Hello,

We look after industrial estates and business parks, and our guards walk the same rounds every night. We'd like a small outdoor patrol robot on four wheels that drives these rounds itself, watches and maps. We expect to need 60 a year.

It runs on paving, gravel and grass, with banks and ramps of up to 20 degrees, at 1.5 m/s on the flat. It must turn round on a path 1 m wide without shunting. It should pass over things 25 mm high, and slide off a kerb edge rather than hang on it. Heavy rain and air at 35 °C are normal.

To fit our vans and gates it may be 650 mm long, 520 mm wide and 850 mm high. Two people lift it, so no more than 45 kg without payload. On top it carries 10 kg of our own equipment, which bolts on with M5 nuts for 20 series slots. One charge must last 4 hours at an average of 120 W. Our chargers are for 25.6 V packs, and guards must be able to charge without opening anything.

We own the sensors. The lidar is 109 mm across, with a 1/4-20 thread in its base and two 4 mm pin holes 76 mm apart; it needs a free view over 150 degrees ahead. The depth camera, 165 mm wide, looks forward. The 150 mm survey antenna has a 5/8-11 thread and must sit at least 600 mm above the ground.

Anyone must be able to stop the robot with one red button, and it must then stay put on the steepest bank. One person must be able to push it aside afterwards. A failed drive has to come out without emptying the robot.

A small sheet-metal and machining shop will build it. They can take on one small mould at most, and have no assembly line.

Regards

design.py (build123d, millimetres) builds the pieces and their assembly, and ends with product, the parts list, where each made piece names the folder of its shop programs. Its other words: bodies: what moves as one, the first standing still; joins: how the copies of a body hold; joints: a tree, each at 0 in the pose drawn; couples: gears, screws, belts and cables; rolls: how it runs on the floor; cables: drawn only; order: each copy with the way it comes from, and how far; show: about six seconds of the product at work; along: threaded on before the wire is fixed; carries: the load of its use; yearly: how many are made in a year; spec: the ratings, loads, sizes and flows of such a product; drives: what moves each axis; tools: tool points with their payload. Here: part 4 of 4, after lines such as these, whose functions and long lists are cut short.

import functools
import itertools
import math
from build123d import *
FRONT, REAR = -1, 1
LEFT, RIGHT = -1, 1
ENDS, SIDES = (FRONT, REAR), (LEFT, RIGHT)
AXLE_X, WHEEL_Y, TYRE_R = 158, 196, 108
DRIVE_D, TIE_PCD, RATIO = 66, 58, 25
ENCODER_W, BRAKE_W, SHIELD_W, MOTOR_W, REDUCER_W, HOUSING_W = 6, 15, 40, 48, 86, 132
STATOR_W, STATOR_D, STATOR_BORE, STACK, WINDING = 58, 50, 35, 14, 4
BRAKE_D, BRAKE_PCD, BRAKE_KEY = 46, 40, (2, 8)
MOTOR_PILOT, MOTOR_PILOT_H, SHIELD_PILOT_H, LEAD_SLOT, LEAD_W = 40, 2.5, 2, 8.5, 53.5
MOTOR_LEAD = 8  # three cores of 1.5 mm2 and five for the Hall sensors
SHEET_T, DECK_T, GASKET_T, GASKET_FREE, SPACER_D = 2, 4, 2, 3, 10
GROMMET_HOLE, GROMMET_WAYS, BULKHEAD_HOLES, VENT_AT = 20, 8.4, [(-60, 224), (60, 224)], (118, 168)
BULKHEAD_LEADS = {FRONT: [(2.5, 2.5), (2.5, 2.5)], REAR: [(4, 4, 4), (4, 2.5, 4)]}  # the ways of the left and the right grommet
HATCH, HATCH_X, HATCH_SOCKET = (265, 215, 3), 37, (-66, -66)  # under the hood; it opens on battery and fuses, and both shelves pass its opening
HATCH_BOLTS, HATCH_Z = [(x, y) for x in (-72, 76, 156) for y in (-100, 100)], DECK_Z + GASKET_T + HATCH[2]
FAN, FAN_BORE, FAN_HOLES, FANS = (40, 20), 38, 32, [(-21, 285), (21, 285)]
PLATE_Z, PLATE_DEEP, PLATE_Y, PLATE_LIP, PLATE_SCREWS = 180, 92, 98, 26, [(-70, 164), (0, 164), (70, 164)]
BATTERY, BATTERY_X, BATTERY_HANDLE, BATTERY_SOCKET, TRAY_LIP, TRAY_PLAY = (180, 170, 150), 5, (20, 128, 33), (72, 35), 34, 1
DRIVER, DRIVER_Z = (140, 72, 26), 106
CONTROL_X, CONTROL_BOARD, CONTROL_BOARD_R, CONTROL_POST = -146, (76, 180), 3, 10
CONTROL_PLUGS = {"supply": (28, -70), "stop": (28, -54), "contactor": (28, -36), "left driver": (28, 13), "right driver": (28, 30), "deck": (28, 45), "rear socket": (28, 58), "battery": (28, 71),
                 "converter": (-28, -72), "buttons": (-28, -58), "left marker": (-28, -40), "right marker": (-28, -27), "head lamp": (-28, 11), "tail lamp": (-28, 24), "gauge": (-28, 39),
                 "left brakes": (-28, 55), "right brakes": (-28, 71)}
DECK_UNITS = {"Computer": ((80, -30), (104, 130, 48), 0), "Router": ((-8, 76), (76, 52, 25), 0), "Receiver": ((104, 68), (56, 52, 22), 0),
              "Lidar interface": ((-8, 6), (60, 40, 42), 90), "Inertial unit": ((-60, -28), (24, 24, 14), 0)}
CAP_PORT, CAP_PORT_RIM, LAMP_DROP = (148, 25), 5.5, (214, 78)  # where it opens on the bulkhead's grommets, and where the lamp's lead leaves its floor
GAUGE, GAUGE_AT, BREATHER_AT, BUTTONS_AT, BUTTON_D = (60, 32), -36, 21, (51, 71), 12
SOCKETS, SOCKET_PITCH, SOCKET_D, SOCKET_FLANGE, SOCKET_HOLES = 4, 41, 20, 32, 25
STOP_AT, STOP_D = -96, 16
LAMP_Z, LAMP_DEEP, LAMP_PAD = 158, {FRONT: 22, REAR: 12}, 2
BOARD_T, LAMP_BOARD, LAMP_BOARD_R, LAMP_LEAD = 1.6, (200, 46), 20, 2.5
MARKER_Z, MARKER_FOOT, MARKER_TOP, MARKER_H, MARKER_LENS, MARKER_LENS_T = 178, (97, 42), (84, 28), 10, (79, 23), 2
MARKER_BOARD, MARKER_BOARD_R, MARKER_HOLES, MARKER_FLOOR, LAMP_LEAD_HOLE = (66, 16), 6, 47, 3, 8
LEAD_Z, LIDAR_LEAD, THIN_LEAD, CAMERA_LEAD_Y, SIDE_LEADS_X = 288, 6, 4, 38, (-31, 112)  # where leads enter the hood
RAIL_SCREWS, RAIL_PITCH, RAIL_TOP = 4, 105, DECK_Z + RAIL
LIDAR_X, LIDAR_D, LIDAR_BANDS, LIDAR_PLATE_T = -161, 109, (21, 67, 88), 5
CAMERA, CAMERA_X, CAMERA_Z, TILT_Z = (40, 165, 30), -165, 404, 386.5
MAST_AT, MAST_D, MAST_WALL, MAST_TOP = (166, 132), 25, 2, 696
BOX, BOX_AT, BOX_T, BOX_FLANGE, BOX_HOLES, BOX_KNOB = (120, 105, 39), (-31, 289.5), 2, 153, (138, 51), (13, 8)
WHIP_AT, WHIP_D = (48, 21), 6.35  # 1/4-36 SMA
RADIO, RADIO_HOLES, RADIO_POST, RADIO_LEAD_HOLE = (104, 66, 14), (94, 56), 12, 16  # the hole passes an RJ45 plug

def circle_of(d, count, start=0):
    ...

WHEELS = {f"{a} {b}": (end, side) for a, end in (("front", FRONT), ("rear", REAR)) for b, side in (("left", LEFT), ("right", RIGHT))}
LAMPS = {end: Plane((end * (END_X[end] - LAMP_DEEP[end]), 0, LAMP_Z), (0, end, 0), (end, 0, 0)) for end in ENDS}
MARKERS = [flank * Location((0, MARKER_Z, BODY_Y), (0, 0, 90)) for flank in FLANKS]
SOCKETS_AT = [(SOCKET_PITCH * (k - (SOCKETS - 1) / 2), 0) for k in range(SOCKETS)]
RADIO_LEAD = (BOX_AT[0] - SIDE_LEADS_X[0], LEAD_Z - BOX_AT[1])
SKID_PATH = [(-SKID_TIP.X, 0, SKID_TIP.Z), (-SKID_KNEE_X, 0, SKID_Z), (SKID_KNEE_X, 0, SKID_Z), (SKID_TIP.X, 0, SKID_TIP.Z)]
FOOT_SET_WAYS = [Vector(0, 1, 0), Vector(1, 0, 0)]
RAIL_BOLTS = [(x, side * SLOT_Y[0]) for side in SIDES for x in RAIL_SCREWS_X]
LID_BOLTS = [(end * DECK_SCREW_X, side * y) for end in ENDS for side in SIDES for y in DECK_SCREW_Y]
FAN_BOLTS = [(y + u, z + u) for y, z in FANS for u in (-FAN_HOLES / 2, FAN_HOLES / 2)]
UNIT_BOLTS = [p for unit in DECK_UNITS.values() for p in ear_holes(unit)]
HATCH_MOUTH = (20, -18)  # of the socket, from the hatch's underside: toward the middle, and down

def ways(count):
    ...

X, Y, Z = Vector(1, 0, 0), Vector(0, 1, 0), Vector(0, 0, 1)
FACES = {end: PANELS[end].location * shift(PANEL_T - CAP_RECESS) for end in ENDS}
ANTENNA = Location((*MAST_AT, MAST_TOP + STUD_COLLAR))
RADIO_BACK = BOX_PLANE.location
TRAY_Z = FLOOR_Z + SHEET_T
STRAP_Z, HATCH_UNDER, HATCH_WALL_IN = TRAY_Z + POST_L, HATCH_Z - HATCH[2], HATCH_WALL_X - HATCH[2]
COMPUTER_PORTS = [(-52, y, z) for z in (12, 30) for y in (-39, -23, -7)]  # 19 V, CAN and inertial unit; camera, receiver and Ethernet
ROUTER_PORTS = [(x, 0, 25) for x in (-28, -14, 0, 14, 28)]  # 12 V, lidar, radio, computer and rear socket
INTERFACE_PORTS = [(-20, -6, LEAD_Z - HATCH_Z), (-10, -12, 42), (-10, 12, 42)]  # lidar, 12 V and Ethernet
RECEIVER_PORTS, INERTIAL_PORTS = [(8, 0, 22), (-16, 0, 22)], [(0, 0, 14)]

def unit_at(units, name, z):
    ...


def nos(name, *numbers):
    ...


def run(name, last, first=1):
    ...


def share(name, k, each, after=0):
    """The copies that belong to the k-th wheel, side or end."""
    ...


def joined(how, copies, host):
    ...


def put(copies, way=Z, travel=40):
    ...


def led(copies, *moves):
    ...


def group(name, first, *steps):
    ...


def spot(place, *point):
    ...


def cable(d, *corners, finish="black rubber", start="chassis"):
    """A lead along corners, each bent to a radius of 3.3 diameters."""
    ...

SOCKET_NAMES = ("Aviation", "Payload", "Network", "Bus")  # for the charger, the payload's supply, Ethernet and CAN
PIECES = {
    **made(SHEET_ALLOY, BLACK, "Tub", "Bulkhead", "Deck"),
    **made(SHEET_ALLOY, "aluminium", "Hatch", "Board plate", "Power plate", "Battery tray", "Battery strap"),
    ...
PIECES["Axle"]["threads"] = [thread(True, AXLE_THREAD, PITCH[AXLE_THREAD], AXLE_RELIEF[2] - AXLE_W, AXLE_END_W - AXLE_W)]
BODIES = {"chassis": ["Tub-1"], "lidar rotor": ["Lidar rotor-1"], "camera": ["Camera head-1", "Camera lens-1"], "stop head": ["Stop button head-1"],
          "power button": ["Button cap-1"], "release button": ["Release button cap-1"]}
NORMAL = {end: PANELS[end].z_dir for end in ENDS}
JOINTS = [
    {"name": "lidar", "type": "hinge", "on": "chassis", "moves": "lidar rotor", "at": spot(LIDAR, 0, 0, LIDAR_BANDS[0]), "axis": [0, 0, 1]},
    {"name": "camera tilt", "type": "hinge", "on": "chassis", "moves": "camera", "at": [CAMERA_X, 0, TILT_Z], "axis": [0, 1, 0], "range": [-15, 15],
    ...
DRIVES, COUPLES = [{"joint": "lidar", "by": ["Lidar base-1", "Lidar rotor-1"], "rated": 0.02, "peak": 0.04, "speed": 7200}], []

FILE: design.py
JOINS = [
    *joined("weld", run("Bulkhead", 2), "Tub-1"),
    *joined("press", run("Tub nut M6", 20) + run("Tub nut M5", 12) + run("Tub nut M4", 24), "Tub-1"),
    *joined("snap", run("Wall grommet", 2), "Tub-1"),
    *joined("snap", run("Nose grommet", 2), "Bulkhead-1"),
    *joined("snap", ["Left tail grommet-1", "Right tail grommet-1"], "Bulkhead-2"),
    *joined("press", run("Deck nut M4", 8) + run("Deck nut M5", 2), "Deck-1"),
    *joined("press", run("Hatch nut", len(UNIT_BOLTS) + 2), "Hatch-1"),
    *joined("glue", ["Hood gasket-1", "Hatch gasket-1"], "Deck-1"),
    *joined("glue", ["Lidar lead seal-1", *run("Lead seal", 3)], "Hood gasket-1"),
    *joined("press", run("Board post", 6), "Board plate-1"),
    *joined("press", run("Plate nut", 6), "Power plate-1"),
    *joined("weld", ["Bumper hoop-2", "Frame tie-1", *run("Skid", 3)], "Bumper hoop-1"),
    *joined("weld", ["Frame tie-2", *run("Skid", 3)], "Bumper hoop-2"),
    *joined("glue", run("Battery pad", 4), "Battery strap-1"),
    *joined("press", nos("Cap insert", 1, 2, 5, 6), "Nose cap-1"),
    *joined("press", nos("Cap insert", 3, 4, 7, 8), "Tail cap-1"),
    *joined("glue", ["Cap gasket-1", "Nose panel gasket-1"], "Nose cap-1"),
    *joined("glue", ["Cap gasket-2", "Tail panel gasket-1"], "Tail cap-1"),
    ["Cap grommet-1", "Nose cap-1", "snap"], ["Cap grommet-2", "Tail cap-1", "snap"],
    ["Lamp boot-1", "Front shell-1", "snap"], ["Lamp boot-2", "Rear shell-1", "snap"],
    *joined("glue", ["Head lamp gasket-1", *nos("Shell flank", 1, 2)], "Front shell-1"),
    *joined("glue", ["Tail lamp gasket-1", *nos("Shell flank", 3, 4)], "Rear shell-1"),
    *joined("press", run("Lamp insert", 8, 5), "Tail frame-1"),
    *joined("press", run("Lamp insert", 4), "Lamp housing-1"),
    *joined("glue", ["Clear lens-1", "Red lens-1", "Right red lens-1"], "Lamp housing-1"),
    *joined("glue", ["Lamp strip-1"], "Clear lens-1"),
    *joined("glue", ["Tail lens-1"], "Tail frame-1"),
    *joined("glue", ["Battery gauge-1"], "Nose panel-1"),
    *joined("glue", ["Hood front-1", "Hood rear-1", "Hood grip-1"], "Hood-1"),
    *joined("press", ["Filter mat-1"], "Hood rear-1"),
    *joined("press", run("Lidar dowel", 2), "Lidar plate-1"),
    *joined("press", run("Radio post", 4), "Radio plate-1"),
    *joined("snap", ["Radio grommet-1"], "Radio plate-1"),
    *joined("glue", ["Antenna stud-1"], "Mast-1"),
]
for k in (1, 2):
    JOINS += [*joined("press", share("Bulkhead nut", k, 4) + share("Bulkhead nut", k, 2, 8) + share("Bulkhead nut", k, 3, 12), f"Bulkhead-{k}"),
              *joined("press", share("Marker insert", k, 2) + share("Marker insert", k, 2, 4), f"Marker bezel-{k}"),
              *joined("press", nos("Rail cap", k, k + 2), f"Rail-{k}"), [f"Marker lens-{k}", f"Marker bezel-{k}", "glue"]]

CARTRIDGES, WHEEL_STEPS = [], []
for k, (name, (end, side)) in enumerate(WHEELS.items(), 1):
    def one(*names):
        return [f"{piece}-{k}" for piece in names]

    def two(name):
        return nos(name, k, k + 4)

    def rings(bearing, n):
        return [f"{bearing} bearing inner ring-{n}", f"{bearing} bearing outer ring-{n}"]

    wheel, rotor, out = f"{name} wheel", f"{name} rotor", side * Y
    BODIES[wheel] = [*one("Axle", "Reducer carrier", "Hub", "Axle washer", "Axle nut", "Tyre", "Hub cover"), *two("Wheel bearing inner ring"), *two("Axle key"), *two("Rim half"),
                     *share("Wheel sleeve", k, 4), *share("Wheel washer", k, 4), *share("Wheel screw", k, 4)]
    BODIES[rotor] = [*one("Rotor shaft", "Motor rotor", "Reducer sun", "Sun screw", "Brake key", "Brake disc", "Encoder ring", "Encoder screw"), *two("Rotor bearing inner ring")]
    JOINTS += [{"name": body, "type": "hinge", "on": "chassis", "moves": body, "at": [end * AXLE_X, side * y, TYRE_R], "axis": [0, -1, 0]} for body, y in ((wheel, WHEEL_Y), (rotor, STATOR_W))]
    COUPLES.append({"follows": rotor, "drive": wheel, "ratio": RATIO, "between": one("Reducer sun", "Reducer carrier"), "unit": True})
    DRIVES.append({"joint": wheel, "by": one("Stator stack", "Motor rotor"), "rated": 9.6, "peak": 27, "speed": 900, "brake": True})  # 0.42 and 1.2 N m at 25:1, less losses: 1.7 m/s
    JOINS += [*joined("press", two("Wheel bearing inner ring") + two("Axle key"), f"Axle-{k}"), *joined("press", one("Shaft seal"), f"Axle housing-{k}"),
              *joined("press", two("Rotor bearing inner ring") + one("Brake key"), f"Rotor shaft-{k}"), *joined("glue", one("Motor rotor"), f"Rotor shaft-{k}"),
              [*one("Stator stack", "Motor housing"), "glue"], [f"Hub cover-{k}", f"Rim half-{k + 4}", "snap"]]
    CARTRIDGES += [
        group(f"{name} axle", one("Axle"), put(rings("Wheel", k), -out), put(rings("Wheel", k + 4), out, 60), put(one("Axle key"))),
        group(f"{name} rotor", one("Rotor shaft"), put(one("Motor rotor"), -out, 70), put(rings("Rotor", k), -out, 50), put(rings("Rotor", k + 4), out), put(one("Brake key"))),
        group(f"{name} motor", one("Motor housing"), put(one("Wave washer"), -out), put(one("Stator stack", "Stator windings", "Hall board"), -out), put(f"@{name} rotor", -out, 70),
              put(one("End shield"), -out, 50)),
        group(f"{name} drive", one("Axle housing"), put(f"@{name} axle", -out, 100), put(one("Circlip"), -out), put(one("Shaft seal"), out, 50), put(f"Axle key-{k + 4}"),
              put(one("Flange O-ring"), -out), put(one("Reducer case", "Reducer sun", "Reducer carrier"), -out), put(share("Reducer screw", k, 4), -out, 60),
              put(f"@{name} motor", -out), put(share("Motor screw", k, 4), -out, 90), put(one("Sun screw")), put(one("Brake body", "Brake plate", "Brake disc"), -out),
              put(one("Encoder body", "Encoder ring"), -out), put(share("Brake screw", k, 3), -out, 50), put(one("Encoder screw"), -side * X)),
        put(f"@{name} drive", out, 150), put(share("Flange screw", k, 4), out, 90)]
    WHEEL_STEPS += [
        put(one("Hub"), out, 60), put(one("Axle washer"), out), put(one("Axle nut"), out),
        group(wheel, one("Tyre"), put(one("Rim half"), -out), put(f"Rim half-{k + 4}", out)), put(f"@{wheel}", out, 80),
        *[put(share(f"Wheel {piece}", k, 4), out, 60) for piece in ("sleeve", "washer", "screw")], put(one("Hub cover"), out)]


def each_side(name, each, way=1, travel=40, after=0):
    """One step for the left side's copies and one for the right's; way 1 is from outside."""
    return [put(share(name, k, each, after), way * side * Y, travel) for k, side in enumerate(SIDES, 1)]


def each_end(name, each, way=1, travel=40):
    return [put(share(name, k, each), way * end * X, travel) for k, end in enumerate(ENDS, 1)]


ORDER = [
    # tub, with its nuts and bulkheads; the drives' nuts are pressed in after the welding
    {"put": ["Tub-1"]}, put(run("Tub nut M6", 20, 17)), put(run("Tub nut M5", 12), -Z), *each_side("Tub nut M4", 8, -1), *each_side("Tub nut M4", 4, after=16),
    *[step for k, end in enumerate(ENDS, 1) for step in (
        group(f"bulkhead {k}", f"Bulkhead-{k}", put(share("Bulkhead nut", k, 4), -Z), put(share("Bulkhead nut", k, 2, 8), -end * X), put(share("Bulkhead nut", k, 3, 12), end * X)),
        put(f"@bulkhead {k}", end * X))],
    *[led(share("Tub nut M6", k, 4), -side * 40 * Y, -end * 40 * X, 200 * Z) for k, (side, end) in enumerate(itertools.product(SIDES, ENDS), 1)],
    put(run("Nose grommet", 2), -X), put(["Left tail grommet-1", "Right tail grommet-1"], X), *each_side("Wall grommet", 1), *each_end("Breather", 1),
    *[led(f"Breather nut-{k}", -end * 40 * X, -end * 40 * Y, 80 * Z) for k, end in enumerate(ENDS, 1)],
    # electrics and drives
    *[led(f"Motor driver-{k}", -side * 40 * Y, 200 * Z) for k, side in enumerate(SIDES, 1)], *each_side("Driver screw", 4, -1),
    *CARTRIDGES,
    group("board plate", "Board plate-1", put(run("Board post", 6), -Z), put("Control board-1"), put(run("Board screw", 6))),
    group("power plate", "Power plate-1", put(run("Plate nut", 6), -Z), put(["Fuse block-1", "Contactor-1", "Converter-1"]), put(run("Power screw", 6), Z, 60)),
    led("@board plate", 40 * X, 120 * Z), led("@power plate", -40 * X, 120 * Z), *each_end("Plate screw", 3, -1, 130),
    # underside
    put("Chin-1", -X), put("Tail pan-1", X), *each_end("Pan screw", 2, travel=80), *each_side("Sill", 1), *each_side("Sill screw", 2),
    group("skid frame", "Bumper hoop-1", put(run("Skid", 3), (Vector(SKID_PATH[1]) - Vector(SKID_PATH[0])).normalized()),
          put("Bumper hoop-2", (Vector(SKID_PATH[3]) - Vector(SKID_PATH[2])).normalized()), put(run("Frame tie", 2))), put("@skid frame", -Z, 60), put(run("Frame screw", 4), -Z),
    # shell and lamps
    group("light bar", "Lamp housing-1", put(run("Lamp insert", 4), X), put("Clear lens-1", -X), put(["Red lens-1", "Right red lens-1"], -X), put("Lamp strip-1", -X)),
    group("front shell", "Front shell-1", *each_side("Shell flank", 1), put("Lamp boot-1", X), put("Head lamp gasket-1", -X), put("Lamp board-1", -X), put("@light bar", -X), put(run("Lamp screw", 4), X)),
    group("tail lamp", "Tail frame-1", put(run("Lamp insert", 8, 5), -X), put("Tail lens-1", X)),
    group("rear shell", "Rear shell-1", *each_side("Shell flank", 1, after=2), put("Lamp boot-2", -X), put("Tail lamp gasket-1", X), put("Lamp board-2", X), put("@tail lamp", X), put(run("Lamp screw", 8, 5), -X)),
    put("@front shell", Z, 200), put("@rear shell", Z, 200),
    *[put(f"{name.capitalize()} fender-1", side * Y, 90) for name, (_, side) in WHEELS.items()], *each_side("Fender screw", 6, travel=110),
    *[step for k, side in enumerate(SIDES, 1) for step in (
        group(f"marker {k}", f"Marker bezel-{k}", put(share("Marker insert", k, 2), side * Y), put(share("Marker insert", k, 2, 4), -side * Y), put(f"Marker board-{k}", side * Y),
              put(share("Marker board screw", k, 2), side * Y), put(f"Marker lens-{k}", side * Y)), put(f"@marker {k}", side * Y))],
    *each_side("Marker screw", 2, -1),
    # deck, panels and hood
    *[step for k, end, name in ((1, FRONT, "Nose"), (2, REAR, "Tail")) for step in (
        group(f"cap {k}", f"{name} cap-1", put(share("Cap insert", k, 2), NORMAL[end]), put(share("Cap insert", k + 2, 2), -end * X), put(f"Cap grommet-{k}", Z, 10),
              put(f"Cap gasket-{k}", -end * X), put(f"{name} panel gasket-1", NORMAL[end])), led(f"@cap {k}", end * 4 * X, 80 * Z))],
    *each_end("Cap screw", 2, -1), put("Battery tray-1", Z, 200), put(run("Battery post", 4), Z, 200),
    put("Deck gasket-1"), put(run("Deck spacer", len(RAIL_BOLTS + LID_BOLTS))),
    group("deck", "Deck-1", put(run("Deck nut M4", 8) + run("Deck nut M5", 2), -Z), put("Hatch gasket-1"), put("Hood gasket-1"), put(["Lidar lead seal-1", *run("Lead seal", 3)])),
    put("@deck"), put(run("Deck screw", len(LID_BOLTS))),
    # the battery and its strap go in through the hatch's opening, as they do in service
    put("Battery-1", Z, 240), group("strap", "Battery strap-1", put(run("Battery pad", 4), -Z)), put("@strap", Z, 90), put(run("Strap screw", 4), Z, 90),
    group("hatch", "Hatch-1", put(run("Hatch nut", len(UNIT_BOLTS)), -Z), put(share("Hatch nut", 1, 2, len(UNIT_BOLTS)), -X), put("Hatch socket-1", -Z), put("Hatch socket nut-1"),
          put(run("Fan", 2), -X), put(run("Fan screw", len(FAN_BOLTS)), X), put([f"{name}-1" for name in DECK_UNITS], Z, 60), put(run("Unit screw", len(UNIT_BOLTS)), Z, 70)),
    put(share("Deck spacer", 1, len(HATCH_BOLTS), len(RAIL_BOLTS + LID_BOLTS))), put("@hatch", Z, 80), put(run("Hatch screw", len(HATCH_BOLTS)), Z, 70),
    group("nose panel", "Nose panel-1", put("Battery gauge-1", -NORMAL[FRONT]), put("Breather-3", NORMAL[FRONT]), put("Breather nut-3", -NORMAL[FRONT]),
          *[put([f"{name} body-1", f"{name} cap-1"], NORMAL[FRONT]) for name in ("Button", "Release button")], put(["Button nut-1", "Release button nut-1"], -NORMAL[FRONT])),
    group("tail panel", "Tail panel-1", put([f"{name} socket-1" for name in SOCKET_NAMES], NORMAL[REAR]), put(run("Socket screw", 4 * SOCKETS), NORMAL[REAR]),
          put(["Stop button body-1", "Stop button head-1"], NORMAL[REAR]), put("Stop button nut-1", -NORMAL[REAR]), put("Stop button contacts-1", -NORMAL[REAR])),
    put("@nose panel", NORMAL[FRONT]), put(run("Panel screw", 2), NORMAL[FRONT]), put("@tail panel", NORMAL[REAR], 50), put(run("Panel screw", 4, 3), NORMAL[REAR]),
    group("hood rear", "Hood rear-1", put("Filter mat-1", -X)),
    group("hood", "Hood-1", put("Hood front-1", -X, 80), put("@hood rear", X, 60), put("Hood grip-1")), put("@hood", Z, 80),
    put(run("Hood front screw", 2), Z, 110), put(run("Hood rear screw", 2), X),
    # rails and what they carry
    group("left rail", "Rail-1", put("Rail cap-1", -X), put("Rail cap-3", X)),
    group("right rail", "Rail-2", *[put(f"Slot nut-{n}", X, 320) for n in (5, 6, 10, 7, 8, 9)], put("Rail cap-2", -X), put("Rail cap-4", X)),
    group("cross rail", "Cross rail-1", *[put(f"Slot nut-{n}", side * Y, 70) for n, side in enumerate(SIDES * 2, 1)]),
    put(["@left rail", "@right rail"], Z, 100), put(run("Rail screw", 2 * RAIL_SCREWS), Z, 100), put("@cross rail", Z, 100), put(run("Cross rail screw", 2), Z, 100),
    group("lidar", "Lidar plate-1", put(run("Lidar dowel", 2)), put(["Lidar base-1", "Lidar window-1", "Lidar top-1", "Lidar rotor-1"]), put("Lidar screw-1", -Z)),
    put("@lidar", Z, 80), put(run("Lidar plate screw", 2), Z, 110),
    group("camera", "Camera bracket-1", put(["Camera foot-1", "Camera head-1", "Camera lens-1"]), put(run("Camera screw", 2), -Z, 110)),
    put("@camera", Z, 110), put(run("Bracket screw", 2)),
    group("radio", "Radio plate-1", put(run("Radio post", 4), -Y), put("Radio grommet-1", Y), put("Radio-1", Y), put(run("Radio screw", 4), Y)),
    group("radio box", "Radio box-1", put("Stub antenna-1", -Z), put("Stub antenna nut-1", Z, 20)),
    put("@radio", Y, 80), put("@radio box", Y, 80), put(run("Box washer", 2), Y, 80), put(run("Box screw", 2), Y, 80),
    put("Mast foot-1", Z, 80), put(run("Foot screw", 4), Z, 80),
    group("mast", "Mast-1", put("Antenna stud-1"), put(["Antenna base-1", "Antenna dome-1", "Antenna band-1"])), put("@mast", Z, 70),
    *[put(f"Mast screw-{k}", way) for k, way in enumerate(FOOT_SET_WAYS, 1)],
    put([f"{name} plug-1" for name in SOCKET_NAMES], NORMAL[REAR]),
    *WHEEL_STEPS,
]

# Supply rails
#   25.6 V battery (60 A, 150 A for 10 s) > plug > 10 mm2 > slow main fuse 60 A > contactor 100 A > 6 mm2 > both motor drivers: 4 x 8.8 A rated, 4 x 25 A for 2 s
#   25.6 V branch, 10 A fuse > converter > hatch connector > 19 V 5 A for the computer, 12 V 4 A for router, lidar, radio (PoE) and both fans; 5 V by USB for camera, receiver and inertial unit
#   25.6 V branch, 10 A fuse > control board (3 A resettable fuse; 5 V and 3.3 V made on it), lamps, gauge, contactor coil, brakes and the drivers' logic
#   The charge and payload sockets have branches of their own. All branches leave ahead of the main fuse, so that computer and radio outlive it.
# Each wheel's motor (3 x 1.5 mm2 and its Hall sensors) and its encoder (5 V) has a lead to the driver of its side. Drivers, battery, gauge and computer share the control board's CAN.
# The drivers hold the two trailing wheels to 15 A (16 N m), so that the loaded robot doesn't rear on a slope, and burn in their resistors what the battery can't take back.
# The latching power button lies in the control board's supply, and that switched supply wakes the converter: with the button out, only the rear sockets and the brake release stay live.
# The board charges the drivers' capacitors through 22 ohm before it closes the contactor, and doesn't start if the mirror contact shows that welded.
# The stop button's first contact feeds the contactor's coil, that pre-charge and all four brakes (24 V 7 W each, held at half voltage); its second feeds the drivers' safe torque off.
# The second nose button opens the brakes for pushing, from the battery or, if that is flat, from the charge socket, and holds the contactor off. It springs back, so the brakes close when the hand lets go.
# Both fans draw 12 m3/h through the filter at the hood's back, over the computer's ribs and out behind the lidar: 40 W warm that air by 10 K.
# The leads from nose to tail run beside the hatch, so that the battery lifts out between them; those to the hatch end in one plug on a loose loop.
# Each line is one sheathed lead with all its cores; plugs, lugs, boots and cable ties aren't drawn
BOARD_Z, PLUG_Z, LANE_Y, LANE_Z = PLATE_Z - SHEET_T + CONTROL_POST + BOARD_T, DRIVER_Z + DRIVER[1] / 2 + 8, 110, 236
POLE_Y, POLE_Z, HATCH_TOP = BATTERY_SOCKET[1] - 15, TRAY_Z + BATTERY[2] + 10, HATCH_UNDER + 16


def plug(name, rise):
    """The first two corners of a lead that leaves a plug of the control board."""
    x, y = CONTROL_PLUGS[name]
    return (CONTROL_X + x, y, BOARD_Z), (CONTROL_X + x, y, rise)


def down(x, y, high, low):
    return (x, y, high), (x, y, low)


def behind(end, u, *depths):
    return [spot(FACES[end], u, 0, -depth) for depth in depths]


def lane(side, x0, x1):
    return (x0, side * LANE_Y, LANE_Z), (x1, side * LANE_Y, LANE_Z)


def through(end, side, way, *xs):
    """Points in line with one way of a bulkhead's grommet."""
    (y, z), (u, v) = BULKHEAD_HOLES[1], ways(len(BULKHEAD_LEADS[end][0]))[way]
    return [(end * x, side * (y + u), z + v) for x in xs]


def to_lamp(end, way):
    """Through the bulkhead, the cap's room and its floor, and the boot."""
    x, y = end * LAMP_DROP[0], LAMP_DROP[1]
    return *through(end, RIGHT, way, 180, 209), *down(x, y, 216, 168), (end * 212, 0, LAMP_Z), spot(LAMPS[end].location, 0, 0, LAMP_PAD)


def to_hatch(rise):
    """The loose loop that ends in the hatch's connector."""
    (x, y), z = HATCH_SOCKET, HATCH_UNDER + HATCH_MOUTH[1] + rise
    return (-102, -LANE_Y, z), (-102, 30, z), (x, 30, z), (x, y + HATCH_MOUTH[0], z)


def from_hatch(k, high):
    """The first two corners of a lead that leaves the top of the hatch's connector."""
    u, v = circle_of(7, 6)[k]
    return down(HATCH_SOCKET[0] + u, HATCH_SOCKET[1] + v, high, HATCH_TOP)[::-1]


def on_top(unit, port, high):
    """The last two corners of a lead that comes down on a unit's socket."""
    x, y, z = spot(unit_at(DECK_UNITS, unit, HATCH_Z), *port)
    return down(x, y, high, z + 5)


def to_computer(k):
    """The last two corners of a lead, with room for its plug in front of the socket."""
    x, y, z = spot(unit_at(DECK_UNITS, "Computer", HATCH_Z), *COMPUTER_PORTS[k])
    return (x - 58, y, z), (x - 5, y, z)


CABLES = [
    cable(6.5, (68, POLE_Y, POLE_Z), (68, -70, POLE_Z), (104, -76, POLE_Z), (124.5, -76, 209), finish="red rubber"),  # battery plus to the fuses
    cable(6.5, (77, POLE_Y, POLE_Z), (77, -40, 234), (130, -86, 236), (145, -86, 211)),  # battery minus to the minus bar
    cable(3, (86, POLE_Y, POLE_Z), (86, -4, POLE_Z), (108, -4, 230), *lane(RIGHT, 108, -104), *plug("battery", 226)[::-1]),  # its charge counter
    cable(6.5, (164, -63.5, 208), (160, -46, 219), (160, -26.5, 219), finish="red rubber"),  # main fuse to contactor

    *[cable(5, (129, 3.4 * side - 22, 219), (106, 24 * side - 22, 230), (104, 110 * side, 230), *down(22, 129 * side, 200, PLUG_Z), finish="red rubber") for side in SIDES],  # drivers' plus
    cable(5, (146, -90.5, 207), (146, -116, 207), *down(12, -121, 200, PLUG_Z)),  # drivers' minus
    cable(5, (141.5, -86, 207), (106, -92, 207), (104, -40, 194), (104, 114, 194), *down(12, 121, 200, PLUG_Z)),
    cable(4, (168.5, -86, 206), (184, -86, 206), (184, -20, 206), *down(164, 32, 238, 211)),  # converter
    cable(2, *plug("converter", 232), *lane(LEFT, -150, 104), *down(161, 29, LANE_Z, 211)),  # its ignition input
    cable(4, *plug("supply", 222), *lane(LEFT, -104, 120), *down(164, -86, LANE_Z, 211)),
    *[cable(4, *plug(f"{name} driver", 224), (-108, 108 * side, 224), *down(-18, 127 * side, 200, PLUG_Z)) for name, side in (("left", LEFT), ("right", RIGHT))],
    *[cable(d, (end * AXLE_X, side * w, TYRE_R + r), (end * AXLE_X, side * w, low), (end * x, side * y, low), *down(end * to, side * y, high, PLUG_Z))
      for end, side in WHEELS.values() for d, w, r, low, x, y, to, high in (
          (MOTOR_LEAD, LEAD_W, STATOR_D / 2 - 1.6, 168, 156, 128, 50, 182),  # motor
          (3.5, (ENCODER_W + BRAKE_W) / 2, BRAKE_D / 2 + 3, 152, 112, 119, 33, 190))],  # encoder
    *[cable(3, (end * AXLE_X, side * (BRAKE_W + 9), TYRE_R + BRAKE_D / 2), (end * AXLE_X, side * (BRAKE_W + 9), 150), (end * 132, side * 112, 150),
            *(lane(side, 132, -140) if end == REAR else [(-140, side * LANE_Y, 228)]), *plug(f"{name.split()[1]} brakes", 228)[::-1]) for name, (end, side) in WHEELS.items()],
    cable(4, *plug("stop", LANE_Z), *lane(LEFT, -110, 150), *through(REAR, LEFT, 1, 178, 221), spot(FACES[REAR], STOP_AT + 5.8, -6.65, -32)),
    cable(4, *plug("contactor", 228), *lane(LEFT, -106, 104), (102, -50, 204), (98.5, -10, 202), (113, -10, 202)),  # coil, mirror contact and pre-charge
    cable(LAMP_LEAD, *plug("head lamp", 224), *to_lamp(FRONT, 0)),
    cable(LAMP_LEAD, *plug("tail lamp", LANE_Z), *lane(RIGHT, -110, 150), *to_lamp(REAR, 1)),
    *[cable(LAMP_LEAD, *plug(f"{name} marker", 228), (-108, 106 * side, 232), (0, 106 * side, MARKER_Z), spot(place, 0, 0, MARKER_FLOOR))
      for name, side, place in zip(("left", "right"), SIDES, MARKERS)],
    *[cable(2.5, *plug("buttons", 206), (-160, -60, 224), *through(FRONT, LEFT, way, 180, 208), spot(FACES[FRONT], u + 2.5, 1.1, -21)) for way, u in enumerate(BUTTONS_AT[::-1])],
    cable(2.5, *plug("gauge", 214), *through(FRONT, RIGHT, 1, 182, 207), *behind(FRONT, GAUGE_AT, 35, 22)),
    # rear sockets: charge, payload supply, Ethernet, CAN
    cable(4, *behind(REAR, SOCKETS_AT[0][0], 12, 26.4), *through(REAR, LEFT, 0, 200, 179), (168, -83.5, 210)),
    cable(4, *behind(REAR, SOCKETS_AT[1][0], 12, 27), (211, -37, 219), *through(REAR, LEFT, 2, 215, 176), (164, -83, 211)),
    cable(4, *behind(REAR, SOCKETS_AT[2][0], 12, 27), (211, 37, 219), *through(REAR, RIGHT, 2, 215, 174), (146, -LANE_Y, LANE_Z), *to_hatch(4), finish="blue rubber"),
    cable(4, *behind(REAR, SOCKETS_AT[3][0], 12, 26.4), *through(REAR, RIGHT, 0, 200, 179), *lane(RIGHT, 150, -104), *plug("rear socket", LANE_Z)[::-1]),
    # to the hatch: 19 and 12 V, and CAN
    cable(5, *down(128, 72, LANE_Z, 211)[::-1], (112, -LANE_Y, LANE_Z), *to_hatch(-0.5)),
    cable(3, *plug("deck", 232), (-132, -LANE_Y, 232), *to_hatch(-4.5)),
    # under the hood
    cable(4, *from_hatch(5, 302), *to_computer(0)),  # 19 V
    cable(3, *from_hatch(0, 294), *to_computer(1)),  # CAN
    cable(3, *from_hatch(3, 320), *on_top("Router", ROUTER_PORTS[0], 320)),  # 12 V
    cable(3, *from_hatch(2, 328), *on_top("Lidar interface", INTERFACE_PORTS[1], 328)),
    *[cable(2, *from_hatch(4, 314), (120, -60, 314), *down(HATCH_WALL_IN - FAN[1] / 2, y, 316, z + FAN[0] / 2)) for y, z in FANS],
    cable(4, *from_hatch(1, 324), (0, -20, 330), *on_top("Router", ROUTER_PORTS[4], 324), finish="blue rubber"),
    cable(LIDAR_LEAD, (LIDAR_X + LIDAR_D / 2 + 3, 0, LEAD_Z), spot(unit_at(DECK_UNITS, "Lidar interface", HATCH_Z) * Location((-5, 0, 0)), *INTERFACE_PORTS[0])),
    cable(4, *on_top("Lidar interface", INTERFACE_PORTS[2], 332)[::-1], *on_top("Router", ROUTER_PORTS[1], 326), finish="blue rubber"),
    cable(4, *on_top("Router", ROUTER_PORTS[3], 320)[::-1], (-2, -4, 322), (-38, -37, 322), *to_computer(5), finish="blue rubber"),
    cable(2.5, *on_top("Inertial unit", INERTIAL_PORTS[0], 298)[::-1], *to_computer(2)),
    cable(3.5, *on_top("Receiver", RECEIVER_PORTS[1], 318)[::-1], (-34, -53, 320), *to_computer(4)),
    cable(THIN_LEAD, (CAMERA_X + CAMERA[0] / 2 + 12, 0, CAMERA_Z - 3), (-108, 0, CAMERA_Z - 3), *down(-115, CAMERA_LEAD_Y, 372, LEAD_Z), (-78, CAMERA_LEAD_Y, LEAD_Z), (-80, 6, 308), (-82, -84, 308),
          (-50, -84, 296), *to_computer(3), start="camera"),
    cable(THIN_LEAD, spot(RADIO_BACK, *RADIO_LEAD, RADIO_POST), (SIDE_LEADS_X[0], 96, LEAD_Z), (-31, 88, 322), *on_top("Router", ROUTER_PORTS[2], 324), finish="blue rubber"),
    cable(2, *[spot(RADIO_BACK, u, v, BOX_T + WHIP_AT[1]) for u, v in ((WHIP_AT[0] + 2, 7 - BOX[1] / 2), (WHIP_AT[0] + 2, -12), (RADIO[0] / 2 - 13, -12))]),
    cable(THIN_LEAD, spot(ANTENNA, 0, 0, 20), (*MAST_AT, 350), (MAST_AT[0], 108, 328), (132, 132, 308), (SIDE_LEADS_X[1], 134, LEAD_Z), (SIDE_LEADS_X[1], 100, LEAD_Z), (SIDE_LEADS_X[1], 73, 283.5)),
]

product = {
    "name": "Four-wheel outdoor patrol robot",
    "yearly": 60,
    "pieces": PIECES, "bodies": BODIES, "joins": JOINS, "joints": JOINTS, "couples": COUPLES, "drives": DRIVES, "cables": CABLES, "order": ORDER,
    "rolls": {"along": [-1, 0, 0], "wheels": [[f"{name} wheel", f"Tyre-{k}"] for k, name in enumerate(WHEELS, 1)]},
    "tools": [{"on": "Rail-1", "at": [0, 0, RAIL_TOP], "payload_kg": 10}],
    "carries": [{"on": run("Rail", 2), "newtons": 100}],
    "show": [{"light": True, "seconds": 0.5}, {"move": {"roll": 700, "lidar": 1080}, "seconds": 2.5, "steady": True}, {"move": {"camera tilt": 12, "lidar": 1440}, "seconds": 0.8},
             {"move": {"camera tilt": -12, "lidar": 1800}, "seconds": 0.8}, {"move": {"roll": 0, "camera tilt": 0, "lidar": 2880}, "seconds": 2.2}],
    "spec": {"grams": 40000, "volts": 25.6, "watts": 120, "run_hours": 4},
}
